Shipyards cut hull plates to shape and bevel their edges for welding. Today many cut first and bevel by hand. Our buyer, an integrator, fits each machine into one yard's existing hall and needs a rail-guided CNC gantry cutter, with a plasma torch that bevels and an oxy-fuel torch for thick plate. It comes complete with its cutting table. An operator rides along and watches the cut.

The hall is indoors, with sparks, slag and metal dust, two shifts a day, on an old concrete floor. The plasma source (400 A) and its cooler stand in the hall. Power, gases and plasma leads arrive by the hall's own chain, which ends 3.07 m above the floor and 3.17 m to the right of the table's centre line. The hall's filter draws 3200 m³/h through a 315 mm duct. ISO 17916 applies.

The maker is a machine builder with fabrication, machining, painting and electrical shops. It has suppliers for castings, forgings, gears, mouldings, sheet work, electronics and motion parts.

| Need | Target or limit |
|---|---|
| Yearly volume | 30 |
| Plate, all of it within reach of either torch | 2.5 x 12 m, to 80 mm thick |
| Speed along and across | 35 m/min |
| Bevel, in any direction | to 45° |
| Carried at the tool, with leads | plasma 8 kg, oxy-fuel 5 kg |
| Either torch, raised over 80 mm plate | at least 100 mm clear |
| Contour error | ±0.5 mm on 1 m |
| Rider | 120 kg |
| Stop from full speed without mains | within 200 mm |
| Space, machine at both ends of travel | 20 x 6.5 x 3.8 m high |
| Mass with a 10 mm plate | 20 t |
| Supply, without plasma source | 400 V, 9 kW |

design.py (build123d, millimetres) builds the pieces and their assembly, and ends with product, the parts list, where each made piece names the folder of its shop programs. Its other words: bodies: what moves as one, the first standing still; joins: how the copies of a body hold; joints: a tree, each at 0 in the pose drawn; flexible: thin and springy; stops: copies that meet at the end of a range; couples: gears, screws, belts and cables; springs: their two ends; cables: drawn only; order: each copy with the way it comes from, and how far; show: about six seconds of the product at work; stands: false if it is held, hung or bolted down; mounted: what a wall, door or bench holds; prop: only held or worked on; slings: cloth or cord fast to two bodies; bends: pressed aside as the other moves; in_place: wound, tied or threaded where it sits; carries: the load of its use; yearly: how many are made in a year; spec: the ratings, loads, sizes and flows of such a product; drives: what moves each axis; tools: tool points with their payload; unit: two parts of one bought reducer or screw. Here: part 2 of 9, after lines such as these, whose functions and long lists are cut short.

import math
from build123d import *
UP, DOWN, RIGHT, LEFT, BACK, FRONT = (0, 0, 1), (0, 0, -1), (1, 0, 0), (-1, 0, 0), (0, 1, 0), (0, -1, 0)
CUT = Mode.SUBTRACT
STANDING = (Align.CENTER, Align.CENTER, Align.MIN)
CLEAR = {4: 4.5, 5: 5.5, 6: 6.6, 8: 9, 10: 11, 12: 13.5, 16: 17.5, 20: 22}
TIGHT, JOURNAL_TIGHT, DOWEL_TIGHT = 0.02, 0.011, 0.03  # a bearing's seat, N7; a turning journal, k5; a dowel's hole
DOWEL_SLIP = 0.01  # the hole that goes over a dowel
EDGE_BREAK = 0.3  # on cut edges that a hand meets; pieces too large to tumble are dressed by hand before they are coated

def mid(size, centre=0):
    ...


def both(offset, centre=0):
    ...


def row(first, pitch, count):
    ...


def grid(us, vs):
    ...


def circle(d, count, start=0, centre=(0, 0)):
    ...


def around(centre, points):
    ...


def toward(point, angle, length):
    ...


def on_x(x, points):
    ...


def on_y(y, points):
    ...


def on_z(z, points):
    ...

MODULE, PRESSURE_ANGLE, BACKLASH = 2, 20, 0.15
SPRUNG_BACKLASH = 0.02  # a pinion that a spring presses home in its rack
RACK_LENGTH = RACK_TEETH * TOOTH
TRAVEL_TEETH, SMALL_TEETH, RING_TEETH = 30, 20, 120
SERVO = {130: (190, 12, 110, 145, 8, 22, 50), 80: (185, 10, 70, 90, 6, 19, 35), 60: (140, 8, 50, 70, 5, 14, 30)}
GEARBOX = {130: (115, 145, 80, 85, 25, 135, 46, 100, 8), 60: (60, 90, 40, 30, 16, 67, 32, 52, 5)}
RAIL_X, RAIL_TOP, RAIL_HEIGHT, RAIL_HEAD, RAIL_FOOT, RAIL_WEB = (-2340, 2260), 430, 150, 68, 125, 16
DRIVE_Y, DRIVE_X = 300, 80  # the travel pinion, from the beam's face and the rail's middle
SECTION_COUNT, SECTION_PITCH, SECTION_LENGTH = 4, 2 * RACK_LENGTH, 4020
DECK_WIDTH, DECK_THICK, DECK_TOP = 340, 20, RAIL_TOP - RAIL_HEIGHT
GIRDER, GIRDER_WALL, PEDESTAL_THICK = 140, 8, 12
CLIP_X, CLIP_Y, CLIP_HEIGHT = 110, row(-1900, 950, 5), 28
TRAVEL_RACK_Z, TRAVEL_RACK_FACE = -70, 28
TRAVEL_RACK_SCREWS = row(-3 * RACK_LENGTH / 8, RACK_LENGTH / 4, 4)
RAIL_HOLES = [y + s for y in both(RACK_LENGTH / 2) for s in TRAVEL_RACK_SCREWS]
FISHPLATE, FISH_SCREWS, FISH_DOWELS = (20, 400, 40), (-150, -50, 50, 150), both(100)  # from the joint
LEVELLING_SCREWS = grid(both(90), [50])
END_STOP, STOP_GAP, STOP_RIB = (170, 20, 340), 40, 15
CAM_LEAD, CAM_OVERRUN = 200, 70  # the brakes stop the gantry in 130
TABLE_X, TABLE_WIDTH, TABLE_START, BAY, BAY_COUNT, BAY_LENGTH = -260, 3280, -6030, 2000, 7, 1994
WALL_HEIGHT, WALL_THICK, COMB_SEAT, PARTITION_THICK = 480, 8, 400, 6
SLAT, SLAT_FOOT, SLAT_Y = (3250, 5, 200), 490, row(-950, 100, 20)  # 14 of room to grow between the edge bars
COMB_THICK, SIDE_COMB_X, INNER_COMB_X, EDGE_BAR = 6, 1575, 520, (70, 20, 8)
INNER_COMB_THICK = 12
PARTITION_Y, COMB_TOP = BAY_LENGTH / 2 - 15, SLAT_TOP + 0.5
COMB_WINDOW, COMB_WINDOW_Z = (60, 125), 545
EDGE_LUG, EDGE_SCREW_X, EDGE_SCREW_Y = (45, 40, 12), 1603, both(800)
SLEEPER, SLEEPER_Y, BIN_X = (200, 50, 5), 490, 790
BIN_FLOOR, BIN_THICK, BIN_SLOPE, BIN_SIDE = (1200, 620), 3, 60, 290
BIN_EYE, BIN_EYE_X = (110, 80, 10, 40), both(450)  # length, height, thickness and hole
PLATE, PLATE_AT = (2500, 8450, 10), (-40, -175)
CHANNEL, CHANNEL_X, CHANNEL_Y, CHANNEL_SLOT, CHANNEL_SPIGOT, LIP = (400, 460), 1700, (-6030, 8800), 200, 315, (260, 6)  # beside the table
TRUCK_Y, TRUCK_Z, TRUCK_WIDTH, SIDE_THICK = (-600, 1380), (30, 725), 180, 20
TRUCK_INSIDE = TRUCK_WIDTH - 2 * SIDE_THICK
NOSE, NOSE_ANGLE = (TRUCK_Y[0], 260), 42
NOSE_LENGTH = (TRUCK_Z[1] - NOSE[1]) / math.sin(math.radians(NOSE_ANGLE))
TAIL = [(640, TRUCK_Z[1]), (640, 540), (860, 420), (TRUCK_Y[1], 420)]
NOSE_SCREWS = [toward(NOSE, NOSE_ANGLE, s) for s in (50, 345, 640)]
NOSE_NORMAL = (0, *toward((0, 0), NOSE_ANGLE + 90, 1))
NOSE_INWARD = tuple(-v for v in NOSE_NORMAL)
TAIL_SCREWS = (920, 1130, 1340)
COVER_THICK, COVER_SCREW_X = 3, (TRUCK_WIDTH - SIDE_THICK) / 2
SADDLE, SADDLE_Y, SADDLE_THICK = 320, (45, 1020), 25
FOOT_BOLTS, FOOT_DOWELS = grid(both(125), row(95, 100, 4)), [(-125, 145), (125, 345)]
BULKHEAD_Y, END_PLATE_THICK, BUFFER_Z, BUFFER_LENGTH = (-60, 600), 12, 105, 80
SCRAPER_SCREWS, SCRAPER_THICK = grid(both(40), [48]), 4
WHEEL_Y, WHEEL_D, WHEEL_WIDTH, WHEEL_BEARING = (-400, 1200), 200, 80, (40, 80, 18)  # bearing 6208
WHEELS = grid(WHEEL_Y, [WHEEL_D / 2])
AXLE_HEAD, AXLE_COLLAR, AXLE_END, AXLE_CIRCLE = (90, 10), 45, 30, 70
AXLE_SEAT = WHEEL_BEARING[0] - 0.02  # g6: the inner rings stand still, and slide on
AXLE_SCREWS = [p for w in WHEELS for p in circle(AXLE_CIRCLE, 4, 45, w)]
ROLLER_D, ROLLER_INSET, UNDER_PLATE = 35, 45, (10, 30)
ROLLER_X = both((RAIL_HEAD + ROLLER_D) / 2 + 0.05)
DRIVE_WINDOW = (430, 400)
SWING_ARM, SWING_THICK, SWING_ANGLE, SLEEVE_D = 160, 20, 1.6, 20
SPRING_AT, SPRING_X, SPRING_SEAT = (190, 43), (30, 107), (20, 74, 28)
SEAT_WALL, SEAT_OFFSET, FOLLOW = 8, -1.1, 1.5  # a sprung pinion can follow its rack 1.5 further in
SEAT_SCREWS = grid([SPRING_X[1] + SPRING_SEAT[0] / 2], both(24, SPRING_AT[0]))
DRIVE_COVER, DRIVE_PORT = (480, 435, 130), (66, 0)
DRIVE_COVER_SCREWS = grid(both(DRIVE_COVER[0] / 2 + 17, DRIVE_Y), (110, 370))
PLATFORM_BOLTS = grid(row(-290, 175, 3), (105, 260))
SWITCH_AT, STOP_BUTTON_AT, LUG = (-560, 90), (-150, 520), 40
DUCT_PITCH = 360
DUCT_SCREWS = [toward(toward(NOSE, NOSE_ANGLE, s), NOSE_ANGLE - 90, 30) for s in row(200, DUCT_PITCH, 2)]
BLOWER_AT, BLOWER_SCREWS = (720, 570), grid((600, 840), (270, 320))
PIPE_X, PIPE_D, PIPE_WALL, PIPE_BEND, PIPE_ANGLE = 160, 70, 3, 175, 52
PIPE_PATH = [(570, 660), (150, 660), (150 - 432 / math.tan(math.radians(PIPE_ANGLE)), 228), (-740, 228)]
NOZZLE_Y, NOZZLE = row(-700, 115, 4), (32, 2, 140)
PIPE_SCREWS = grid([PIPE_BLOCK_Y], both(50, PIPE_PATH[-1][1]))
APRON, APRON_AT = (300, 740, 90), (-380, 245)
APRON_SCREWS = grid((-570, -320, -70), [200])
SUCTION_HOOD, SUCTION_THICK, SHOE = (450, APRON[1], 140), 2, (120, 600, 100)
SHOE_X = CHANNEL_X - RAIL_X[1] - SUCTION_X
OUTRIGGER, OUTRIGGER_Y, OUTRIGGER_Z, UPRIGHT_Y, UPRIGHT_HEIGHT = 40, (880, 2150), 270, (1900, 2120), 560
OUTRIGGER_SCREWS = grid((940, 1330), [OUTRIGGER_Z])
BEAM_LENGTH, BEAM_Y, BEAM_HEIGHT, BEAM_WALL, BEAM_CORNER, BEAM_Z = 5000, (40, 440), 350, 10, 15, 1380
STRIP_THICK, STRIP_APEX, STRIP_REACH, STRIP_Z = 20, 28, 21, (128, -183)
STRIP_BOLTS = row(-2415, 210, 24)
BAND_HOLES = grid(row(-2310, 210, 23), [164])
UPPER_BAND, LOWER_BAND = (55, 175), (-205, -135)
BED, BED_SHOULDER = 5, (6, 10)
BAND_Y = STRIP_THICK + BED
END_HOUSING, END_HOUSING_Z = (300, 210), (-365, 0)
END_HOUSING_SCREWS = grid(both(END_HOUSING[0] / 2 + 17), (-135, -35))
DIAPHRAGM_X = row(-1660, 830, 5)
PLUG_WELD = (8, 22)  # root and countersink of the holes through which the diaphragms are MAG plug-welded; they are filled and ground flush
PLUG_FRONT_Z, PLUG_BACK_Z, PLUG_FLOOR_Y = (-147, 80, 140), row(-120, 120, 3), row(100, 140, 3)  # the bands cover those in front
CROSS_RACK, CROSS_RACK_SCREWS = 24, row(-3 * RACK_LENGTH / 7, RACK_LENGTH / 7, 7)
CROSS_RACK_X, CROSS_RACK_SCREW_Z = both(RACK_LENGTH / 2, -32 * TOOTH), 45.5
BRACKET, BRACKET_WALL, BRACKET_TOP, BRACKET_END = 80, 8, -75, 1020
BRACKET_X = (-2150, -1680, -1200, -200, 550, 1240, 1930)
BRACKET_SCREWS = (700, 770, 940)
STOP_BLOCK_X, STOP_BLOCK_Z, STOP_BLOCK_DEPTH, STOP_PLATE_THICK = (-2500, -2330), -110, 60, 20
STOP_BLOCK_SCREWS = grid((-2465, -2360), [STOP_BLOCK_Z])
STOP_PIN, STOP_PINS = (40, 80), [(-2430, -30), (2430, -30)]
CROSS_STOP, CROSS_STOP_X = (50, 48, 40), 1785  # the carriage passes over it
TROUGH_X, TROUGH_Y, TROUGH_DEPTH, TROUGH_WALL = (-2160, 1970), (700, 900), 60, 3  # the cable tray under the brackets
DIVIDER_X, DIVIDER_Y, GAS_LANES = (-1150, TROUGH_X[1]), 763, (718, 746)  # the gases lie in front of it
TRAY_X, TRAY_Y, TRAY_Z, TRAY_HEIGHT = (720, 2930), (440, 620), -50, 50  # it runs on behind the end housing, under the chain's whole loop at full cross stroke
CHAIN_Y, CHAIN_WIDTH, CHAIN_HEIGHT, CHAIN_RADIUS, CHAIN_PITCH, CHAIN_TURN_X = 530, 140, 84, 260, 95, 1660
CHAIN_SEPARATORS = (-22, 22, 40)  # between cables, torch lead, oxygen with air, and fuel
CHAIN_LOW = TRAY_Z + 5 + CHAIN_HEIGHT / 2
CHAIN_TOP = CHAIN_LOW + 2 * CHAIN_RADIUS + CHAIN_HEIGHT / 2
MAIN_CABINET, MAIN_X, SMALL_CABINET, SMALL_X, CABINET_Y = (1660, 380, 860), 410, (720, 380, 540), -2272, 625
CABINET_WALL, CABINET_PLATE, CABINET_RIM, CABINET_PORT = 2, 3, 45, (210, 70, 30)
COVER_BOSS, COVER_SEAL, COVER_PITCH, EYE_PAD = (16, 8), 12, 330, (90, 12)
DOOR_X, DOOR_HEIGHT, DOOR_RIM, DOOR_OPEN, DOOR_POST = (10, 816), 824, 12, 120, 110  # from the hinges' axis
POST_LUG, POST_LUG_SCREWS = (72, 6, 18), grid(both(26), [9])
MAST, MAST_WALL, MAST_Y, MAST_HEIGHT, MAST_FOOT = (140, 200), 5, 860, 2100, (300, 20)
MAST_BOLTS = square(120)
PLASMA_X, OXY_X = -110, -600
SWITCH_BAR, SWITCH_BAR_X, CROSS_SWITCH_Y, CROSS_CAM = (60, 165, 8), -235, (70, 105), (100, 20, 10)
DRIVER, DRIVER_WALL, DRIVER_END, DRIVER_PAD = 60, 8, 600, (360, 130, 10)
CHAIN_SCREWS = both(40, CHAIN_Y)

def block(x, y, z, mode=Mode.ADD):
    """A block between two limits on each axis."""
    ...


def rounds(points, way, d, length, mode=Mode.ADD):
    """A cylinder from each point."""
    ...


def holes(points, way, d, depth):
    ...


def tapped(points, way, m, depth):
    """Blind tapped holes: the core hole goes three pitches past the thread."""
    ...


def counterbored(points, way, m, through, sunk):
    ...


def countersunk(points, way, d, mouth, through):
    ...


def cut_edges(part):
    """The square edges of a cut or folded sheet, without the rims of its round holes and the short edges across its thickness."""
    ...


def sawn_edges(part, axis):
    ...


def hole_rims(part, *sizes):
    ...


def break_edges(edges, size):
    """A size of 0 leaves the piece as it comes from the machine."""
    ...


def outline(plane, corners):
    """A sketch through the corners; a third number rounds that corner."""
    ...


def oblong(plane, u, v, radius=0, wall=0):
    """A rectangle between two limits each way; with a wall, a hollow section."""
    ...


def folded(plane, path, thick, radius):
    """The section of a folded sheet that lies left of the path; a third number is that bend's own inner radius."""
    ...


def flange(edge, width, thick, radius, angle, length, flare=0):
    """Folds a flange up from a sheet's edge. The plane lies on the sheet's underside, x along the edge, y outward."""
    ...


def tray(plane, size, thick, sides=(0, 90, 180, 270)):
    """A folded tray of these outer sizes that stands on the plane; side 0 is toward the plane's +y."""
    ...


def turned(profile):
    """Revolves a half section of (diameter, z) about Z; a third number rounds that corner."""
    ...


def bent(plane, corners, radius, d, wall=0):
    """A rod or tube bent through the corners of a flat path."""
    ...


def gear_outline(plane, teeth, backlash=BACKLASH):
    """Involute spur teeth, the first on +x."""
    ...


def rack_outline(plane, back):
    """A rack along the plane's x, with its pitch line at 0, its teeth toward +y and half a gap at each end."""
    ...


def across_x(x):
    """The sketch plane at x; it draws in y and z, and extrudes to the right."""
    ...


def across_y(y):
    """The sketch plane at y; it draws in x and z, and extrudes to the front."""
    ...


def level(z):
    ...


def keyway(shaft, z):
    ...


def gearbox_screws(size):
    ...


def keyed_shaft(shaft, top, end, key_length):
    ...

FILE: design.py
def make_gearbox_output(size):
    d, _, _, _, shaft, end, key_length, *_ = GEARBOX[size]
    with BuildPart() as p:
        keyed_shaft(shaft, 20, end, key_length)
        rounds([(0, 0, 20)], UP, 0.7 * d, 20)  # planet carrier
    return p.part


def make_gearbox_input(size, length=None, sun=40.5):
    """Sun shaft and the keyed hub that takes the motor's shaft."""
    length, (*_, shaft, out) = length or GEARBOX[size][1], SERVO[size]
    with BuildPart() as p:
        turned([(0, sun), (12, sun), (12, length - out - 6), (shaft + 14, length - out - 6), (shaft + 14, length - 5), (shaft, length - 5), (shaft, length - out), (0, length - out)])
        keyway(shaft, (length - out, length))
    return p.part


def make_pinion(teeth, bore, face, hub, hub_length, m, backlash=BACKLASH):
    """Spur pinion, keyed, with a set screw on the key."""
    top = face + hub_length
    with BuildPart() as p:
        extrude(gear_outline(Plane.XY, teeth, backlash), face)
        rounds([(0, 0, face)], UP, hub, hub_length)
        holes([(0, 0, 0)], UP, bore, top)
        keyway(bore, (0, top))
        holes([(hub / 2, 0, face + hub_length / 2)], LEFT, m, hub / 2)
    return p.part


def make_travel_pinion():
    return make_pinion(TRAVEL_TEETH, 25, 30, 48, 18, 6, SPRUNG_BACKLASH)


def make_rotator_pinion(backlash=BACKLASH):
    return make_pinion(SMALL_TEETH, 16, 20, 32, 14, 5, backlash)


def make_cross_pinion():
    return make_rotator_pinion(SPRUNG_BACKLASH)


def lugs(reach):
    return [(-reach, 0), (reach, 0)]


def lug_plate(reach, width, m, thick=4):
    """The mounting ears of a bought unit, on z = 0."""
    extrude(oblong(Plane.XY, both(reach + 1.5 * m), mid(width), 3), thick)
    holes(on_z(0, lugs(reach)), UP, CLEAR[m], thick)


# ---------------------------------------------------------------- track


def make_track_deck(edge_break=EDGE_BREAK):
    with BuildPart() as p:
        block(mid(DECK_WIDTH), mid(SECTION_LENGTH), (-DECK_THICK, 0))
        holes(on_z(0, grid(both(CLIP_X), CLIP_Y)), DOWN, 16, DECK_THICK)
        break_edges(cut_edges(p.part), edge_break)
    return p.part


def make_track_girder(edge_break=EDGE_BREAK):
    with BuildPart() as p:
        extrude(oblong(across_y(SECTION_LENGTH / 2), mid(GIRDER), (-GIRDER, 0), 2 * GIRDER_WALL, GIRDER_WALL), SECTION_LENGTH)
        break_edges(sawn_edges(p.part, Axis.Y), edge_break)
    return p.part


def make_pedestal(edge_break=EDGE_BREAK):
    height = DECK_TOP - DECK_THICK - PEDESTAL_THICK
    with BuildPart() as p:
        block(mid(DECK_WIDTH), mid(PEDESTAL_THICK), (0, height))
        block(mid(GIRDER + 1), mid(PEDESTAL_THICK), (height - GIRDER, height), CUT)
        break_edges(cut_edges(p.part), edge_break)
    return p.part


def make_pedestal_foot(edge_break=EDGE_BREAK):
    with BuildPart() as p:
        extrude(oblong(Plane.XY, mid(DECK_WIDTH + 20), mid(160), 10), PEDESTAL_THICK)
        holes(on_z(0, grid(both(130), both(50))), UP, 22, PEDESTAL_THICK)  # for M16 floor anchors, with room to align
        holes(on_z(0, LEVELLING_SCREWS), UP, 16, PEDESTAL_THICK)
        break_edges(cut_edges(p.part), edge_break)
    return p.part


def at_ends(pitch, spots):
    """The holes of a joint, at both ends of a length that repeats at this pitch."""
    return [y for s in spots if s > 0 for y in both(pitch / 2 - s)]


RACK_THREADS = on_x(RAIL_WEB / 2, grid(TRAVEL_RACK_SCREWS + at_ends(RACK_LENGTH, FISH_SCREWS), [0]))


def make_rail():
    """Machined crane rail; z = 0 is its top."""
    half = [(RAIL_HEAD / 2 - 3, 0), (RAIL_HEAD / 2, -3), (RAIL_HEAD / 2, -36), (RAIL_WEB / 2, -46), (RAIL_WEB / 2, -118), (40, -138), (RAIL_FOOT / 2, -138), (RAIL_FOOT / 2, -RAIL_HEIGHT)]
    with BuildPart() as p:
        extrude(outline(across_y(SECTION_LENGTH / 2), half + [(-x, z) for x, z in half[::-1]]), SECTION_LENGTH)
        holes(on_x(-RAIL_WEB, grid(RAIL_HOLES + at_ends(SECTION_PITCH, FISH_SCREWS), [TRAVEL_RACK_Z])), RIGHT, CLEAR[10], 2 * RAIL_WEB)
        holes(on_x(-RAIL_WEB, grid(at_ends(SECTION_PITCH, FISH_DOWELS), [TRAVEL_RACK_Z])), RIGHT, 10 - DOWEL_TIGHT, 2 * RAIL_WEB)
    return p.part


def make_fishplate(edge_break=EDGE_BREAK):
    """Ties two rails and their racks. It is pinned while a piece of rack, laid across the joint, holds the teeth in step."""
    thick, length, height = FISHPLATE
    with BuildPart() as p:
        block((-thick, 0), mid(length), mid(height))
        holes(on_x(0, grid(FISH_SCREWS, [0])), LEFT, CLEAR[10], thick)
        holes(on_x(0, grid(FISH_DOWELS, [0])), LEFT, 10 + DOWEL_SLIP, thick)
        break_edges(cut_edges(p.part), edge_break)
    return p.part


def make_rail_clip():
    """It bridges from its heel to the rail's foot, so that the bolt nips the foot; the slot lets the rail be aligned."""
    edge = RAIL_FOOT / 2 - CLIP_X
    with BuildPart() as p:
        extrude(outline(across_y(32), [(edge, 2), (20, 2), (20, 0), (32, 0), (32, 18), (22, CLIP_HEIGHT), (edge - 8, CLIP_HEIGHT), (edge - 18, 20), (edge - 18, 12), (edge, 12)]), 64)
        with BuildSketch():
            SlotCenterToCenter(10, CLEAR[16])
        extrude(amount=CLIP_HEIGHT, mode=CUT)
    return p.part


TRAVEL_PITCH_X = DRIVE_X - TRAVEL_TEETH * MODULE / 2


def make_travel_rack():
    with BuildPart() as p:
        extrude(rack_outline(Plane((TRAVEL_PITCH_X, 0, -TRAVEL_RACK_FACE / 2), FRONT, UP), TRAVEL_PITCH_X - RAIL_WEB / 2), TRAVEL_RACK_FACE, dir=UP)
        holes(RACK_THREADS, RIGHT, 10, 22)
    return p.part


def make_end_stop(edge_break=EDGE_BREAK):
    with BuildPart() as p:
        extrude(oblong(Plane.XZ, mid(END_STOP[0]), (0, END_STOP[2]), 15), END_STOP[1])
        break_edges(cut_edges(p.part), edge_break)
    return p.part


def make_stop_rib(edge_break=EDGE_BREAK):
    """From the track's end, under the deck. Two carry a buffer's 25 kN at under 100 MPa."""
    back, top = -STOP_GAP - END_STOP[1], END_STOP[2] - 10
    with BuildPart() as p:
        extrude(outline(Plane.YZ, [(170, -130), (170, 0), (back, 0), (back, top), (back - 40, top), (back - 130, 0), (back - 130, -130, 40)]), STOP_RIB / 2, both=True)
        break_edges(cut_edges(p.part), edge_break)
    return p.part


def make_limit_cam():
    """y = 0 is under the switch when the buffers touch; it bridges a rail clip, and holds the switch to the end of their stroke."""
    with BuildPart() as p:
        extrude(outline(Plane.YZ, [(-CAM_OVERRUN, 0), (-12, 0), (-12, 50, 8), (72, 50, 8), (72, 0), (CAM_LEAD, 0), (CAM_LEAD, 80), (-CAM_OVERRUN, 80)]), 10, both=True)
    return p.part


# ---------------------------------------------------------------- table


def make_table_wall(edge_break=EDGE_BREAK):
    with BuildPart() as p:
        block(mid(WALL_THICK), mid(BAY_LENGTH), (0, WALL_HEIGHT))
        for y in both(380):
            extrude(oblong(Plane.YZ, mid(40, y), (370, 450), 19), WALL_THICK, both=True, mode=CUT)
        for y in both(830):
            extrude(oblong(Plane.YZ, mid(160, y), (368, 384), 7), WALL_THICK, both=True, mode=CUT)
        break_edges(cut_edges(p.part), edge_break)
    return p.part


def make_partition(edge_break=EDGE_BREAK):
    """Half the table's width; two are butt-welded on its middle line."""
    with BuildPart() as p:
        block((0, TABLE_WIDTH / 2 - WALL_THICK), mid(PARTITION_THICK), (0, WALL_HEIGHT))
        for x, thick in ((INNER_COMB_X, INNER_COMB_THICK), (SIDE_COMB_X, COMB_THICK)):
            block(mid(thick + 1, x), mid(PARTITION_THICK), (COMB_SEAT, WALL_HEIGHT), CUT)
        break_edges(cut_edges(p.part), edge_break)
    return p.part


def make_sleeper():
    width, height, wall = SLEEPER
    with BuildPart() as p:
        block(mid(TABLE_WIDTH - 2 * WALL_THICK), mid(width), (0, height))
        block(mid(TABLE_WIDTH), mid(width - 2 * wall), (0, height - wall), CUT)
    return p.part


def make_slag_bin(edge_break=EDGE_BREAK):
    floor, thick, slope, side = BIN_FLOOR, BIN_THICK, BIN_SLOPE, BIN_SIDE
    with BuildPart() as p:
        block(mid(floor[0]), mid(floor[1]), (0, thick))
        for k in range(4):
            flange(Plane(Rot(0, 0, 90 * k) * Pos(0, floor[1 - k % 2] / 2, 0)), floor[k % 2], thick, thick, slope, side, side * math.cos(math.radians(slope)))
        break_edges(cut_edges(p.part).filter_by(GeomType.LINE), edge_break)
    return p.part


def make_bin_eye():
    """For a hook of a four-leg chain sling; y = 0 lies on the bin's side."""
    length, height, thick, hole = BIN_EYE
    with BuildPart() as p:
        extrude(outline(Plane.XY, [(-length / 2, 0), (length / 2, 0), (32, height, 28), (-32, height, 28)]), thick / 2, both=True)
        holes([(0, height / 2 + 2, -thick / 2)], UP, hole, thick)
    return p.part


def make_comb(top, thick, edge_break, windows=()):
    """Carries the slats in its slots. It stands in the partitions' slots on z = 0, and lifts out to free the bins."""
    with BuildPart() as p:
        with BuildSketch(Plane.YZ):
            Rectangle(BAY_LENGTH, top - COMB_SEAT, align=(Align.CENTER, Align.MIN))
            Rectangle(2 * PARTITION_Y - PARTITION_THICK - 2, 60, align=(Align.CENTER, Align.MAX))
            with Locations(*grid(SLAT_Y, [SLAT_FOOT - COMB_SEAT])):
                Rectangle(SLAT[1] + 1, top, align=(Align.CENTER, Align.MIN), mode=CUT)
            for y in windows:
                with Locations((y, COMB_WINDOW_Z - COMB_SEAT)):
                    RectangleRounded(*COMB_WINDOW, 8, align=(Align.CENTER, Align.MIN), mode=CUT)
        extrude(amount=thick / 2, both=True)
        first, *_, last = p.edges().group_by(Axis.Y)
        rims = [edge for side in p.faces().filter_by(Axis.X) for window in side.inner_wires() for edge in window.edges()]
        break_edges([*first, *last, *rims], edge_break)  # it is lifted by its ends and windows
    return p.part


def make_side_comb(edge_break=EDGE_BREAK):
    """The blower's air goes through its windows, and along the slats under the plate."""
    return make_comb(COMB_TOP, COMB_THICK, edge_break, [(a + b) / 2 for a, b in zip(SLAT_Y, SLAT_Y[1:])])


def make_edge_lug():
    length, width, thick = EDGE_LUG
    with BuildPart() as p:
        block((0, -length), mid(width), (0, -thick))
        holes([(SIDE_COMB_X + COMB_THICK / 2 - EDGE_SCREW_X, 0, 0)], DOWN, CLEAR[8], thick)
    return p.part


def make_inner_comb(edge_break=EDGE_BREAK):
    return make_comb(SLAT_FOOT + 110, INNER_COMB_THICK, edge_break)


def make_edge_bar(edge_break=EDGE_BREAK):
    """An angle over the slats' ends, from its outer corner."""
    width, height, wall = EDGE_BAR
    with BuildPart() as p:
        extrude(outline(across_y(BAY_LENGTH / 2), [(0, 0), (0, -height), (wall, -height), (wall, -wall), (width, -wall), (width, 0)]), BAY_LENGTH)
        holes(on_z(0, grid([TABLE_WIDTH / 2 - EDGE_SCREW_X], EDGE_SCREW_Y)), DOWN, 8, wall)
        break_edges(sawn_edges(p.part, Axis.Y), edge_break)
    return p.part


def make_slat(edge_break=EDGE_BREAK):
    with BuildPart() as p:
        Box(*SLAT, align=STANDING)
        break_edges(sawn_edges(p.part, Axis.X), edge_break)
    return p.part


def make_ship_plate():
    with BuildPart() as p:
        Box(*PLATE, align=STANDING)
    return p.part


def boat(plane, width, length, tip=0):
    """Two arcs that meet on the plane's y, in points or with this radius."""
    with BuildSketch(plane) as sketch:
        with BuildLine():
            for x in both(width / 2):
                ThreePointArc((0, -length / 2), (x, 0), (0, length / 2))
        make_face()
        if tip:
            fillet(sketch.vertices(), tip)
    return sketch.sketch


def make_suction_channel():  # its lengths of 3 m are drawn as one
    """The hall's filter draws 3200 m3/h from the spigot at its far end."""
    (width, height), (start, end), wall = CHANNEL, CHANNEL_Y, 1.5
    with BuildPart() as p:
        block(mid(width), CHANNEL_Y, (0, height))
        rounds([(0, end, height / 2)], BACK, CHANNEL_SPIGOT, 100)
        block(mid(width - 2 * wall), (start + wall, end - wall), (wall, height - wall), CUT)
        block(mid(CHANNEL_SLOT), (start + 40, end - 40), (wall, height), CUT)
        holes([(0, end - wall, height / 2)], BACK, CHANNEL_SPIGOT - 2 * wall, 110)
    return p.part


def make_channel_lips():
    """Two rubber lips shut the channel's slot, and part only round the shoe."""
    (width, thick), (start, end) = LIP, CHANNEL_Y
    with BuildPart() as p:
        block(mid(width), CHANNEL_Y, (0, thick))
        block(mid(0.5), (start + 40, end - 40), (0, thick), CUT)
        extrude(boat(Plane((0, APRON_AT[0], 0)), *SHOE[:2]), thick, dir=UP, mode=CUT)
    return p.part


# ---------------------------------------------------------------- trucks


def lug_screws(at, reach):
    return [(at[0] + u, at[1]) for u, _ in lugs(reach)]


def truck_side():
    """What the two side plates share: outline and the threads for the covers."""
    extrude(outline(Plane.YZ, [(TRUCK_Y[0], TRUCK_Z[0]), NOSE, toward(NOSE, NOSE_ANGLE, NOSE_LENGTH), *TAIL, (TRUCK_Y[1], TRUCK_Z[0])]), SIDE_THICK / 2, both=True)
    tapped(on_x(0, NOSE_SCREWS), NOSE_INWARD, 6, 12)
    tapped(on_z(TAIL[-1][1], grid([0], TAIL_SCREWS)), DOWN, 6, 12)


def through_side(points, d):
    holes(on_x(-SIDE_THICK / 2, points), RIGHT, d, SIDE_THICK)


def make_outer_side(edge_break=EDGE_BREAK):
    with BuildPart() as p:
        truck_side()
        through_side(WHEELS, AXLE_COLLAR)
        through_side(AXLE_SCREWS, 8)
        through_side(PLATFORM_BOLTS, 16)
        through_side(DUCT_SCREWS + lug_screws(STOP_BUTTON_AT, LUG + 8), 6)
        through_side(lug_screws(SWITCH_AT, 27), 5)
        break_edges(cut_edges(p.part) + hole_rims(p.part, 16), edge_break)
    return p.part


def make_inner_side(edge_break=EDGE_BREAK):
    with BuildPart() as p:
        truck_side()
        left, right = mid(DRIVE_WINDOW[0], DRIVE_Y)
        top = TRUCK_Z[0] + DRIVE_WINDOW[1]
        extrude(outline(Plane.YZ, [(left, 0), (right, 0), (right, top, 40), (left, top, 40)]), SIDE_THICK, both=True, mode=CUT)
        through_side(WHEELS, AXLE_END)
        through_side(DRIVE_COVER_SCREWS, 6)
        through_side(BLOWER_SCREWS + PIPE_SCREWS + APRON_SCREWS + OUTRIGGER_SCREWS, 8)
        break_edges(cut_edges(p.part), edge_break)
    return p.part


def make_bulkhead():
    with BuildPart() as p:
        block(mid(TRUCK_INSIDE), mid(END_PLATE_THICK), (0, 620))
        holes([(0, -END_PLATE_THICK, 480)], BACK, 80, 2 * END_PLATE_THICK)
    return p.part


def make_end_plate():
    """y = 0 is the truck's end; it reaches into the truck."""
    with BuildPart() as p:
        block(mid(TRUCK_INSIDE), (0, END_PLATE_THICK), (TRUCK_Z[0], 150))
        holes([(0, 0, BUFFER_Z)], BACK, 12, END_PLATE_THICK)
        holes(on_y(0, SCRAPER_SCREWS), BACK, 6, END_PLATE_THICK)
    return p.part


def make_roller_plate():
    with BuildPart() as p:
        block(mid(TRUCK_WIDTH), (0, 78), UNDER_PLATE)
        holes(on_z(0, grid(ROLLER_X, [ROLLER_INSET])), UP, 16.03, UNDER_PLATE[1])
    return p.part


def make_saddle(edge_break=EDGE_BREAK):
    """The truck's top plate: it carries the beam's foot and the mast."""
    with BuildPart() as p:
        extrude(oblong(Plane.XY, mid(SADDLE), SADDLE_Y, 10), SADDLE_THICK)
        holes(on_z(0, FOOT_BOLTS), UP, CLEAR[20], SADDLE_THICK)
        holes(on_z(0, FOOT_DOWELS), UP, 16 - DOWEL_TIGHT, SADDLE_THICK)
        holes(on_z(0, [(x, y + MAST_Y) for x, y in MAST_BOLTS]), UP, 16, SADDLE_THICK)
        break_edges(cut_edges(p.part) + hole_rims(p.part, 16), edge_break)
    return p.part


def make_drive_shelf():
    """x and y from the pinion, +x away from the rail."""
    with BuildPart() as p:
        block((-DRIVE_X - TRUCK_WIDTH / 2, 135), mid(470), UNDER_PLATE)
        extrude(oblong(Plane.XY, (-45, 200), mid(90), 44), UNDER_PLATE[1], mode=CUT)
        holes(on_z(0, grid([0], both(SWING_ARM))), UP, 12, UNDER_PLATE[1])
        holes(on_z(0, SEAT_SCREWS), UP, 8, UNDER_PLATE[1])
    return p.part


def make_swing_plate():
    """Carries the gearbox, and swings on one sleeve until the pinion bears in the rack; the other sleeve holds it down."""
    wide, narrow, end = 62, SPRING_X[0], SPRING_AT[0] + 15
    swing = 2 * SWING_ARM * math.sin(math.radians(SWING_ANGLE))
    half = [(narrow, -end, 10), (narrow, -130, 40), (wide, -70, 40), (wide, 70, 40), (narrow, 130, 40), (narrow, end, 5)]
    with BuildPart() as p:
        extrude(outline(Plane.XY, half + [(-x, y, r) for x, y, r in half[::-1]]), SWING_THICK)
        holes([(0, 0, 0)], UP, GEARBOX[130][2], SWING_THICK)
        holes([(0, -SWING_ARM, 0)], UP, SLEEVE_D + 0.02, SWING_THICK)
        with BuildSketch():
            SlotCenterPoint((-swing / 2 + FOLLOW, SWING_ARM), (-swing, SWING_ARM), SLEEVE_D + 1)
        extrude(amount=SWING_THICK, mode=CUT)
        counterbored(on_z(0, gearbox_screws(130)), UP, 8, SWING_THICK, 9)
        tapped([(narrow, SPRING_AT[0], SPRING_AT[1] - UNDER_PLATE[1])], LEFT, 8, 36)
    return p.part


def make_swing_sleeve():
    d, neck = SLEEVE_D - 0.03, SWING_THICK + 0.1
    with BuildPart() as p:
        turned([(CLEAR[12], 0), (d - 1, 0), (d, 0.5), (d, neck), (36, neck), (36, neck + 6), (CLEAR[12], neck + 6)])
    return p.part


def make_spring_seat():
    """The jack screw passes it freely. Tightened, that screw loads the spring for assembly, and backs the pinion out of the rack."""
    thick, width, height = SPRING_SEAT
    with BuildPart() as p:
        block((0, thick), mid(width), (0, height))
        holes(on_z(0, [(x - SPRING_X[1], y - SPRING_AT[0]) for x, y in SEAT_SCREWS]), UP, CLEAR[8], height)
        holes([(0, SEAT_OFFSET, SPRING_AT[1] - UNDER_PLATE[1])], RIGHT, 12.5, thick)
        holes([(thick, SEAT_OFFSET, SPRING_AT[1] - UNDER_PLATE[1])], LEFT, 21, thick - SEAT_WALL)
    return p.part


def make_mesh_spring():
    """Die spring, 89 free and 110 N/mm. As fitted it gives 1320 N, or 460 Nm on the swing plate; the teeth push back with 265 Nm at the 3 kN that the travel drives are set to."""
    with BuildPart() as p:
        rounds([(0, 0, 0)], UP, 24.5, SPRING_X[1] - SPRING_X[0])
        holes([(0, 0, 0)], UP, 13, SPRING_X[1])
    return p.part


def make_wheel():
    seat, width, face = WHEEL_BEARING[1] - TIGHT, WHEEL_BEARING[2], WHEEL_WIDTH / 2
    half = [(seat - 8, face - width), (seat - 1.6, face - width), (seat, face - width + 0.8), (seat, face - 1), (seat + 2, face), (WHEEL_D - 4, face), (WHEEL_D, face - 2)]
    with BuildPart() as p:
        turned(half + [(d, -z) for d, z in half[::-1]])
    return p.part


def make_axle():
    """z = 0 is the wheel's middle; the head lies on the outer side plate."""
    seat, face, side, (head, thick) = AXLE_SEAT, WHEEL_WIDTH / 2, TRUCK_WIDTH / 2, AXLE_HEAD
    end, collar, step = AXLE_END - 0.2, AXLE_COLLAR - 0.2, 1 - TRUCK_INSIDE / 2
    with BuildPart() as p:
        turned([(0, -side), (end - 2, -side), (end, 1 - side), (end, step), (seat - 2, step), (seat, step + 1), (seat, face), (collar, face), (collar, side), (head, side), (head, side + thick - 1), (head - 2, side + thick), (0, side + thick)])
        holes(on_z(side, circle(AXLE_CIRCLE, 4, 45)), UP, CLEAR[8], thick)
    return p.part


def make_spacer(length):
    with BuildPart() as p:
        rounds([(0, 0, 0)], UP, 50, length)
        holes([(0, 0, 0)], UP, WHEEL_BEARING[0] + 0.3, length)
    return p.part


def make_bearing_spacer():
    return make_spacer(WHEEL_WIDTH - 2 * WHEEL_BEARING[2])


def make_axle_spacer():
    """Faced to suit the welded truck."""
    return make_spacer((TRUCK_INSIDE - WHEEL_WIDTH) / 2)


def make_side_roller():
    """Guide roller on a long eccentric M16 stud; z = 0 is the collar's face."""
    with BuildPart() as p:
        turned([(0, -38), (ROLLER_D - 2, -38), (ROLLER_D, -37), (ROLLER_D, -20), (25, -20), (25, 0), (16, 0), (16, 38), (0, 38)])
    return p.part


def make_scraper():
    with BuildPart() as p:
        extrude(oblong(Plane.XZ, mid(110), (0.5, 62), 4), SCRAPER_THICK)
        holes(on_y(0, SCRAPER_SCREWS), FRONT, CLEAR[6], SCRAPER_THICK)
    return p.part


def make_nose_cover(edge_break=EDGE_BREAK):
    top = toward(NOSE, NOSE_ANGLE, NOSE_LENGTH)
    with BuildPart() as p:
        extrude(folded(Plane.YZ, [(NOSE[0] - 0.5, NOSE[1] - 40), (NOSE[0] - 0.5, toward(NOSE, NOSE_ANGLE, -0.5 / math.cos(math.radians(NOSE_ANGLE)))[1], 3), toward(top, NOSE_ANGLE, -8)], COVER_THICK, 3), TRUCK_WIDTH / 2, both=True)
        holes([q for x in both(COVER_SCREW_X) for q in on_x(x, NOSE_SCREWS)], NOSE_NORMAL, CLEAR[6], COVER_THICK)
        break_edges(cut_edges(p.part), edge_break)
    return p.part


def make_tail_cover(edge_break=EDGE_BREAK):
    (y0, z0), (y1, z1), (y2, z2), (y3, z3) = TAIL
    with BuildPart() as p:
        extrude(folded(Plane.YZ, [(y0 + 2, z0 - 5), (y1 + 2, z1 + 1), (y2 + 3, z2), (y3 + 4, z3), (y3 + 4, 150)], COVER_THICK, 3), TRUCK_WIDTH / 2, both=True)
        holes(on_z(z3, grid(both(COVER_SCREW_X), TAIL_SCREWS)), UP, CLEAR[6], COVER_THICK)
        break_edges(cut_edges(p.part), edge_break)
    return p.part

DRIVE_COVER_THICK = 2


def make_hat(width, depth, z, screws, edge_break):
    """A sheet folded to a hat section; its flanges lie on x = 0."""
    half = width / 2
    with BuildPart() as p:
        extrude(folded(level(z[0]), [(0, half + 32), (0, half - 2), (depth, half - 2), (depth, 2 - half), (0, 2 - half), (0, -half - 32)], DRIVE_COVER_THICK, 2), z[1] - z[0])
        holes(on_x(0, screws), RIGHT, CLEAR[6], DRIVE_COVER_THICK)
        break_edges(cut_edges(p.part), edge_break)
    return p.part


def make_drive_cover(edge_break=EDGE_BREAK):
    return make_hat(DRIVE_COVER[0], DRIVE_COVER[2], (TRUCK_Z[0], DRIVE_COVER[1]), around((-DRIVE_Y, 0), DRIVE_COVER_SCREWS), edge_break)


def make_drive_lid(edge_break=EDGE_BREAK):
    with BuildPart() as p:
        block((0, DRIVE_COVER[2] + 2), mid(DRIVE_COVER[0]), (0, DRIVE_COVER_THICK))
        holes([(*DRIVE_PORT, 0)], UP, 30, DRIVE_COVER_THICK)
        break_edges(cut_edges(p.part), edge_break)
    return p.part


def make_truck_duct(edge_break=EDGE_BREAK):
    """Along x, with its back on z = 0."""
    with BuildPart() as p:
        extrude(oblong(across_x(-290), mid(50), (0, 30), 4, 2), 660)
        holes(on_z(0, lugs(DUCT_PITCH / 2)), UP, CLEAR[6], 2)
        holes(on_z(30, lugs(DUCT_PITCH / 2)), DOWN, 13, 2)
        break_edges(sawn_edges(p.part, Axis.X), edge_break)
    return p.part


def make_limit_switch():
    with BuildPart() as p:
        lug_plate(27, 30, 5)
        extrude(oblong(Plane.XY, mid(38), (-70, 40), 4), 40)
        rounds([(0, -70, 20)], FRONT, 36, 86)
    return p.part


def make_stop_button():
    with BuildPart() as p:
        lug_plate(LUG + 8, 30, 6)
        extrude(oblong(Plane.XY, mid(72), mid(72), 6), 55)
        turned([(0, 55), (24, 55), (24, 70), (40, 70), (40, 78), (30, 83), (0, 83)])
    return p.part


def make_blower():
    """x = 0 lies on the truck's side; y and z from the impeller."""
    outlet = (PIPE_X - TRUCK_WIDTH / 2, PIPE_PATH[0][0] - BLOWER_AT[0], PIPE_PATH[0][1] - BLOWER_AT[1])
    with BuildPart() as p:
        extrude(oblong(Plane.YZ, mid(270), (-320, -100), 10), 8)
        block((8, 190), mid(160), (-200, -100))
        rounds([(8, 0, 0)], RIGHT, 270, 116)
        rounds([(124, 0, 0)], RIGHT, 115, 150)
        rounds([(274, 0, 0)], RIGHT, 95, 25)
        rounds([(outlet[0], 0, outlet[2])], FRONT, PIPE_D + 10, 25 - outlet[1])
        holes([outlet], FRONT, PIPE_D + 0.4, 25)
        holes([outlet], BACK, PIPE_D - 2 * PIPE_WALL, 100)
        holes(on_x(0, [(y - BLOWER_AT[0], z - BLOWER_AT[1]) for y, z in BLOWER_SCREWS]), RIGHT, CLEAR[8], 8)
    return p.part


def make_air_pipe():
    with BuildPart() as p:
        bent(Plane.YZ, PIPE_PATH, PIPE_BEND, PIPE_D, PIPE_WALL)
        holes(on_x(0, grid(NOZZLE_Y, [PIPE_PATH[-1][1]])), RIGHT, NOZZLE[0], PIPE_D)
    return p.part


def make_air_nozzle():
    d, wall, length = NOZZLE
    with BuildPart() as p:
        rounds([(0, 0, 0)], RIGHT, d, length)
        holes([(0, 0, 0)], RIGHT, d - 2 * wall, length)
    return p.part


def make_pipe_cap():
    with BuildPart() as p:
        rounds([(0, 0, 0)], FRONT, PIPE_D, 3)
    return p.part


def make_pipe_block():
    thick = PIPE_X - (TRUCK_WIDTH + PIPE_D) / 2
    with BuildPart() as p:
        block((0, thick), mid(40), mid(130))
        holes(on_x(0, [(0, z - PIPE_PATH[-1][1]) for _, z in PIPE_SCREWS]), RIGHT, CLEAR[8], thick)
    return p.part


def make_spatter_apron(edge_break=EDGE_BREAK):
    """It carries the suction hood, and covers the right rail's rack; x = 0 lies on the truck's side, z = 0 is its top."""
    with BuildPart() as p:
        tray(Plane((-APRON[0] / 2, 0, 0), RIGHT, DOWN), APRON, 3)
        holes(on_x(0, [(y - APRON_AT[0], z - APRON_AT[1]) for y, z in APRON_SCREWS]), LEFT, CLEAR[8], 3)
        break_edges(cut_edges(p.part), edge_break)
    return p.part


def make_suction_hood(edge_break=EDGE_BREAK):
    """Its open side faces the combs' windows, across from the nozzles; z = 0 is its top."""
    with BuildPart() as p:
        tray(Plane((0, 0, 0), RIGHT, DOWN), SUCTION_HOOD, SUCTION_THICK, (0, 180, 270))
        break_edges(cut_edges(p.part), edge_break)
    return p.part


def make_suction_floor(edge_break=EDGE_BREAK):
    with BuildPart() as p:
        block(mid(SUCTION_HOOD[0]), mid(SUCTION_HOOD[1]), (-SUCTION_THICK, 0))
        extrude(boat(Plane((SHOE_X, 0, 0)), SHOE[0] - 8, SHOE[1] - 30, 12), SUCTION_THICK, dir=DOWN, mode=CUT)
        break_edges(cut_edges(p.part), edge_break)
    return p.part


def make_suction_shoe():
    width, length, height = SHOE
    with BuildPart() as p:
        extrude(boat(Plane.XY, width, length), height, dir=DOWN)
        extrude(boat(Plane.XY, width - 4, length - 12), height, dir=DOWN, mode=CUT)
    return p.part


def make_outrigger(edge_break=EDGE_BREAK):
    with BuildPart() as p:
        extrude(oblong(across_y(OUTRIGGER_Y[1]), mid(OUTRIGGER), mid(OUTRIGGER), 6, 3), OUTRIGGER_Y[1] - OUTRIGGER_Y[0])
        holes(on_x(OUTRIGGER / 2, [(y, 0) for y, _ in OUTRIGGER_SCREWS]), LEFT, CLEAR[8], 3)
        holes(on_x(-OUTRIGGER / 2, [(y, 0) for y, _ in OUTRIGGER_SCREWS]), RIGHT, 17, 3)
        break_edges(sawn_edges(p.part, Axis.Y), edge_break)
    return p.part


def make_upright(edge_break=EDGE_BREAK):
    with BuildPart() as p:
        extrude(oblong(Plane.XY, mid(OUTRIGGER), mid(OUTRIGGER), 6, 3), UPRIGHT_HEIGHT)
        break_edges(sawn_edges(p.part, Axis.Z), edge_break)
    return p.part


# ---------------------------------------------------------------- beam

CROSS_RACK_HOLES = [(x + s, CROSS_RACK_SCREW_Z) for x in CROSS_RACK_X for s in CROSS_RACK_SCREWS]
PLUG_HOLES = [
    (on_y(BEAM_Y[0], grid(DIAPHRAGM_X, PLUG_FRONT_Z)), BACK),
    (on_y(BEAM_Y[1], grid(DIAPHRAGM_X, PLUG_BACK_Z)), FRONT),
    (on_z(-BEAM_HEIGHT / 2, grid(DIAPHRAGM_X, PLUG_FLOOR_Y)), UP),
]


def make_beam(edge_break=EDGE_BREAK):
    with BuildPart() as p:
        extrude(oblong(Plane.YZ, BEAM_Y, mid(BEAM_HEIGHT), BEAM_CORNER, BEAM_WALL), BEAM_LENGTH / 2, both=True)
        for points, m in ((CROSS_RACK_HOLES, 6), (STOP_BLOCK_SCREWS + STOP_PINS, 10), (grid(STRIP_BOLTS, STRIP_Z[:1]), 16)):
            holes(on_y(BEAM_Y[0], points), BACK, m, BEAM_WALL)
        for points, way in PLUG_HOLES:
            countersunk(points, way, *PLUG_WELD, BEAM_WALL)
        break_edges(sawn_edges(p.part, Axis.X), edge_break)
    return p.part


def make_diaphragm(lightened=True):
    with BuildPart() as p:
        extrude(oblong(Plane.YZ, mid(BEAM_Y[1] - BEAM_Y[0] - 2 * BEAM_WALL - 1), mid(BEAM_HEIGHT - 2 * BEAM_WALL - 1, -0.5), 8), 4, both=True)
        holes([(-4, 0, 0)], RIGHT, 180 if lightened else 12, 8)
    return p.part


def make_beam_cap(edge_break=EDGE_BREAK):
    with BuildPart() as p:
        add(make_diaphragm(lightened=False))
        holes(on_x(-4, END_HOUSING_SCREWS), RIGHT, 6, 8)
        break_edges(cut_edges(p.part) + hole_rims(p.part, 6, 12), edge_break)
    return p.part


def make_end_housing(edge_break=EDGE_BREAK):
    return make_hat(*END_HOUSING, END_HOUSING_Z, END_HOUSING_SCREWS, edge_break)


def make_end_lid(edge_break=EDGE_BREAK):
    with BuildPart() as p:
        block((0, END_HOUSING[1] + 2), mid(END_HOUSING[0]), (0, DRIVE_COVER_THICK))
        break_edges(cut_edges(p.part), edge_break)
    return p.part


def make_band(z, bolts):
    """A flat bar on the beam's face that carries a guide strip."""
    with BuildPart() as p:
        block(mid(BEAM_LENGTH), (BAND_Y, BEAM_Y[0]), z)
        holes(on_y(STRIP_THICK, grid(STRIP_BOLTS, [bolts])), BACK, 16, BEAM_Y[0])
        if z is UPPER_BAND:
            holes(on_y(STRIP_THICK, BAND_HOLES), BACK, 11, BEAM_Y[0])
    return p.part


def make_upper_band():
    return make_band(UPPER_BAND, STRIP_Z[0])


def make_lower_band():
    return make_band(LOWER_BAND, STRIP_Z[1])


def make_bed(z, bolts, side):  # the beam is longer than the mill, so its seats are cast
    """Steel-filled epoxy on a band. Both seats and their shoulders are cast at once against one master, straight and parallel within 0.05."""
    edge = bolts - side * STRIP_REACH
    with BuildPart() as p:
        block(mid(BEAM_LENGTH), (STRIP_THICK, BAND_Y), z)
        block(mid(BEAM_LENGTH), (STRIP_THICK - BED_SHOULDER[0], STRIP_THICK), (edge, edge - side * BED_SHOULDER[1]))
        holes(on_y(STRIP_THICK, grid(STRIP_BOLTS, [bolts])), BACK, CLEAR[16], BED)
        if z is UPPER_BAND:
            holes(on_y(STRIP_THICK, BAND_HOLES), BACK, 11, BED)
    return p.part


def make_upper_bed():
    return make_bed(UPPER_BAND, STRIP_Z[0], 1)


def make_lower_bed():
    return make_bed(LOWER_BAND, STRIP_Z[1], -1)


def make_guide_strip():
    """Hardened vee guideway; z = 0 is its row of bolts."""
    half = STRIP_THICK / 2
    with BuildPart() as p:
        extrude(outline(Plane.YZ, [(0, -STRIP_REACH), (STRIP_THICK, -STRIP_REACH), (STRIP_THICK, STRIP_APEX - half), (half + 1, STRIP_APEX - 1), (half - 1, STRIP_APEX - 1), (0, STRIP_APEX - half)]), BEAM_LENGTH / 2, both=True)
        holes(on_y(0, grid(STRIP_BOLTS, [0])), BACK, CLEAR[16], STRIP_THICK)
    return p.part


def make_cross_rack():
    """Teeth down; z = 0 is its back, y = 0 lies on the beam."""
    with BuildPart() as p:
        extrude(rack_outline(Plane((0, 0, MODULE - CROSS_RACK), RIGHT, BACK), CROSS_RACK - MODULE), CROSS_RACK, dir=FRONT)
        counterbored(on_y(-CROSS_RACK, grid(CROSS_RACK_SCREWS, [CROSS_RACK_SCREW_Z - UPPER_BAND[0]])), BACK, 6, CROSS_RACK, 7)
    return p.part


def make_beam_foot(edge_break=EDGE_BREAK):
    with BuildPart() as p:
        block(mid(SADDLE), (SADDLE_Y[0], BEAM_Y[1] - 5), (0, SADDLE_THICK))
        holes(on_z(0, FOOT_BOLTS), UP, 20, SADDLE_THICK)
        holes(on_z(0, FOOT_DOWELS), UP, 16.03, SADDLE_THICK)
        break_edges(cut_edges(p.part), edge_break)
    return p.part


def make_beam_bracket(edge_break=EDGE_BREAK):
    with BuildPart() as p:
        extrude(oblong(across_y(BRACKET_END), mid(BRACKET), (-BRACKET, 0), 2 * BRACKET_WALL, BRACKET_WALL), BRACKET_END - BEAM_Y[1])
        holes(on_z(0, grid([0], BRACKET_SCREWS)), DOWN, 8, BRACKET_WALL)
        break_edges(sawn_edges(p.part, Axis.Y), edge_break)
    return p.part


def make_chain_tray(edge_break=EDGE_BREAK):
    with BuildPart() as p:
        block(TRAY_X, TRAY_Y, (0, TRAY_HEIGHT))
        block(TRAY_X, (TRAY_Y[0] + 5, TRAY_Y[1] - 5), (5, TRAY_HEIGHT), CUT)
        holes(on_z(0, grid([TRAY_X[0] + 70], CHAIN_SCREWS)), UP, CLEAR[8], 5)
        break_edges(sawn_edges(p.part, Axis.X), edge_break)
    return p.part


def make_cable_tray(edge_break=EDGE_BREAK):
    """z = 0 lies under the brackets."""
    with BuildPart() as p:
        block(TROUGH_X, TROUGH_Y, (-TROUGH_DEPTH, 0))
        block(TROUGH_X, (TROUGH_Y[0] + TROUGH_WALL, TROUGH_Y[1] - TROUGH_WALL), (TROUGH_WALL - TROUGH_DEPTH, 0), CUT)
        break_edges(sawn_edges(p.part, Axis.X), edge_break)
    return p.part


def make_tray_divider():
    with BuildPart() as p:
        block(DIVIDER_X, mid(TROUGH_WALL), (0, 50))
    return p.part


def make_cross_stop():
    width, reach, height = CROSS_STOP
    with BuildPart() as p:
        block(mid(width), (-reach, 0), mid(height))
    return p.part


def make_cross_cam():
    with BuildPart() as p:
        Box(*CROSS_CAM, align=STANDING)
    return p.part


def make_stop_block():
    with BuildPart() as p:
        block(STOP_BLOCK_X, (-STOP_BLOCK_DEPTH, 0), mid(45))
        holes(on_y(0, [(x, 0) for x, _ in STOP_BLOCK_SCREWS]), FRONT, CLEAR[10], STOP_BLOCK_DEPTH)
    return p.part


def make_stop_plate():
    with BuildPart() as p:
        extrude(oblong(Plane.XZ, STOP_BLOCK_X, (-85, 15), 3), STOP_PLATE_THICK)
        holes(on_y(0, [(x, 0) for x, _ in STOP_BLOCK_SCREWS]), FRONT, CLEAR[10], STOP_PLATE_THICK)
    return p.part


def make_stop_pin():
    d, length = STOP_PIN
    with BuildPart() as p:
        turned([(CLEAR[10], 0), (d, 0), (d, length - 3), (d - 6, length), (CLEAR[10], length)])
    return p.part


def make_drag_chain():
    """Side links with their pins, and cross bars; it lies along the beam as drawn."""
    fixed, moving, half = TRAY_X[0] + 40, PLASMA_X - DRIVER / 2, CHAIN_HEIGHT / 2
    top, centre = CHAIN_TOP - half, CHAIN_LOW + CHAIN_RADIUS
    count = round(math.pi * CHAIN_RADIUS / CHAIN_PITCH)
    pins = [(x, top, 90) for x in row(CHAIN_TURN_X - CHAIN_PITCH, -CHAIN_PITCH, 18)] + [(x, CHAIN_LOW, -90) for x in row(CHAIN_TURN_X - CHAIN_PITCH, -CHAIN_PITCH, 7)]
    pins += [(*toward((CHAIN_TURN_X, centre), a, CHAIN_RADIUS), a) for a in row(-90, 180 / count, count + 1)]
    with BuildPart() as p:
        for y in both(CHAIN_WIDTH / 2 - 10):
            with BuildSketch(across_y(y + 5)):
                with Locations((CHAIN_TURN_X, centre)):
                    Circle(CHAIN_RADIUS + half)
                    Circle(CHAIN_RADIUS - half, mode=CUT)
                    Rectangle(1000, 1000, align=(Align.MAX, Align.CENTER), mode=CUT)
                for start, z in ((fixed, CHAIN_LOW), (moving, top)):
                    with Locations((start, z)):
                        Rectangle(CHAIN_TURN_X - start, CHAIN_HEIGHT, align=(Align.MIN, Align.CENTER))
            extrude(amount=10)
        for side in (FRONT, BACK):
            rounds([(x, side[1] * (CHAIN_WIDTH / 2 - 5), z) for x, z, _ in pins], side, 26, 5)
        with Locations(*[Pos(x, 0, z) * Rot(0, -a, 0) * Pos(s, 0, 0) for x, z, a in pins for s in both(half - 6)]):
            Box(7, CHAIN_WIDTH - 20, 36)
        with Locations(*[Pos(x, y, z) * Rot(0, -a, 0) for x, z, a in pins[::2] for y in CHAIN_SEPARATORS]):
            Box(CHAIN_HEIGHT - 12, 2, 20)
        for x, z in ((fixed + 30, CHAIN_LOW - half + 5), (PLASMA_X, CHAIN_TOP - 5)):
            block(mid(60, x), mid(CHAIN_WIDTH - 20), mid(10, z))
            holes(on_z(z - 5, [(x, y - CHAIN_Y) for y in CHAIN_SCREWS]), UP, 8 if z < centre else CLEAR[8], 10)
    return p.part


# ---------------------------------------------------------------- cabinets and gas equipment


def cover_screws(size):
    """Evenly round the cover's edge."""
    spans = [side - CABINET_RIM for side in size[::2]]
    xs, zs = (row(CABINET_RIM / 2, span / math.ceil(span / COVER_PITCH), math.ceil(span / COVER_PITCH) + 1) for span in spans)
    return grid(xs, (zs[0], zs[-1])) + grid((xs[0], xs[-1]), zs[1:-1])


def floor_screws(size, left):
    return grid([x - left for x in BRACKET_X if left < x < left + size[0]], [y - CABINET_Y for y in BRACKET_SCREWS[::2]])


def eye_bolts(size):
    return grid((130, size[0] - 70), (60, size[1] - 60)) if size[0] > 1000 else grid((60, size[0] - 60), [60])


def cabinet_shell(size):
    """Front and both ends in one sheet, from the cabinet's lower left front corner."""
    width, depth, height = size
    extrude(folded(level(CABINET_PLATE), [(0, depth), (0, 0), (width, 0), (width, depth)], CABINET_WALL, 2), height - 2 * CABINET_PLATE)


def cabinet_plate(size):
    extrude(oblong(Plane.XY, (0, size[0]), (0, size[1]), 2), CABINET_PLATE)


def make_cabinet_floor(size, left, ports):
    with BuildPart() as p:
        cabinet_plate(size)
        holes(on_z(0, floor_screws(size, left)), UP, CLEAR[8], CABINET_PLATE)
        for x, y in ports:
            extrude(oblong(Plane.XY, mid(CABINET_PORT[0], x), mid(CABINET_PORT[1], y), CABINET_PORT[2]), CABINET_PLATE, mode=CUT)
    return p.part


def make_cabinet_frame(size, edge_break):
    with BuildPart() as p:
        extrude(oblong(Plane.XZ, (0, size[0]), (0, size[2]), 0, CABINET_RIM), -CABINET_PLATE)
        break_edges(cut_edges(p.part), edge_break)
    return p.part


def make_post_lug():
    """Welded behind the main frame, at the top and the bottom; z = 0 is the opening's edge."""
    width, thick, reach = POST_LUG
    with BuildPart() as p:
        extrude(oblong(Plane.XZ, mid(width), (-30, reach), 3), thick)
        holes(on_y(0, POST_LUG_SCREWS), FRONT, 5, thick)
    return p.part


def make_door_post():
    """It lies flush in the main frame, between the doors, and comes out to let the mounting plate in."""
    opening = MAIN_CABINET[2] - 2 * CABINET_RIM
    with BuildPart() as p:
        extrude(oblong(Plane.XZ, mid(DOOR_POST), mid(opening - 0.6)), -CABINET_PLATE)
        holes(on_y(0, [(x, end) for x, z in POST_LUG_SCREWS for end in both(opening / 2 - z)]), BACK, CLEAR[5], CABINET_PLATE)
    return p.part


def make_cover_boss():
    """The cover seats on it, so that its seal is squeezed by a third and no screw goes through the frame."""
    with BuildPart() as p:
        rounds([(0, 0, 0)], BACK, *COVER_BOSS)
        holes([(0, 0, 0)], BACK, 6, COVER_BOSS[1])
    return p.part


def make_cover_seal(size):
    """Square foam strip, drawn at its free size; the cover squeezes it to the bosses' height."""
    edge = CABINET_RIM - COVER_SEAL - 1
    with BuildPart() as p:
        extrude(oblong(Plane.XZ, (edge, size[0] - edge), (edge, size[2] - edge), 0, COVER_SEAL), -COVER_SEAL)
    return p.part


def make_cabinet_cover(size, edge_break):
    with BuildPart() as p:
        extrude(oblong(Plane.XZ, (8, size[0] - 8), (8, size[2] - 8), 6), -CABINET_WALL)
        holes(on_y(0, cover_screws(size)), BACK, CLEAR[6], CABINET_WALL)
        break_edges(cut_edges(p.part), edge_break)
    return p.part


def make_eye_pad():
    side, thick = EYE_PAD
    with BuildPart() as p:
        extrude(oblong(Plane.XY, mid(side), mid(side), 8), -thick)
        holes([(0, 0, 0)], DOWN, 10, thick)
    return p.part


def make_isolator():
    """z = 0 lies on the inside of the cabinet's wall; its two rows of terminals face +y."""
    with BuildPart() as p:
        block(mid(66), mid(56), (0, 70))
        with Locations(*on_y(30, grid(both(22), row(22, 17, 3)))):
            Box(16, 6, 14)
        holes(on_z(0, lugs(24)), UP, 4, 12)
    return p.part


def make_isolator_handle():
    with BuildPart() as p:
        extrude(oblong(Plane.XY, mid(66), mid(66), 5), 6)
        rounds([(0, 0, 6)], UP, 36, 12)
        extrude(oblong(level(18), mid(12), mid(56), 4), 16)
        holes(on_z(0, lugs(24)), UP, CLEAR[4], 6)
    return p.part
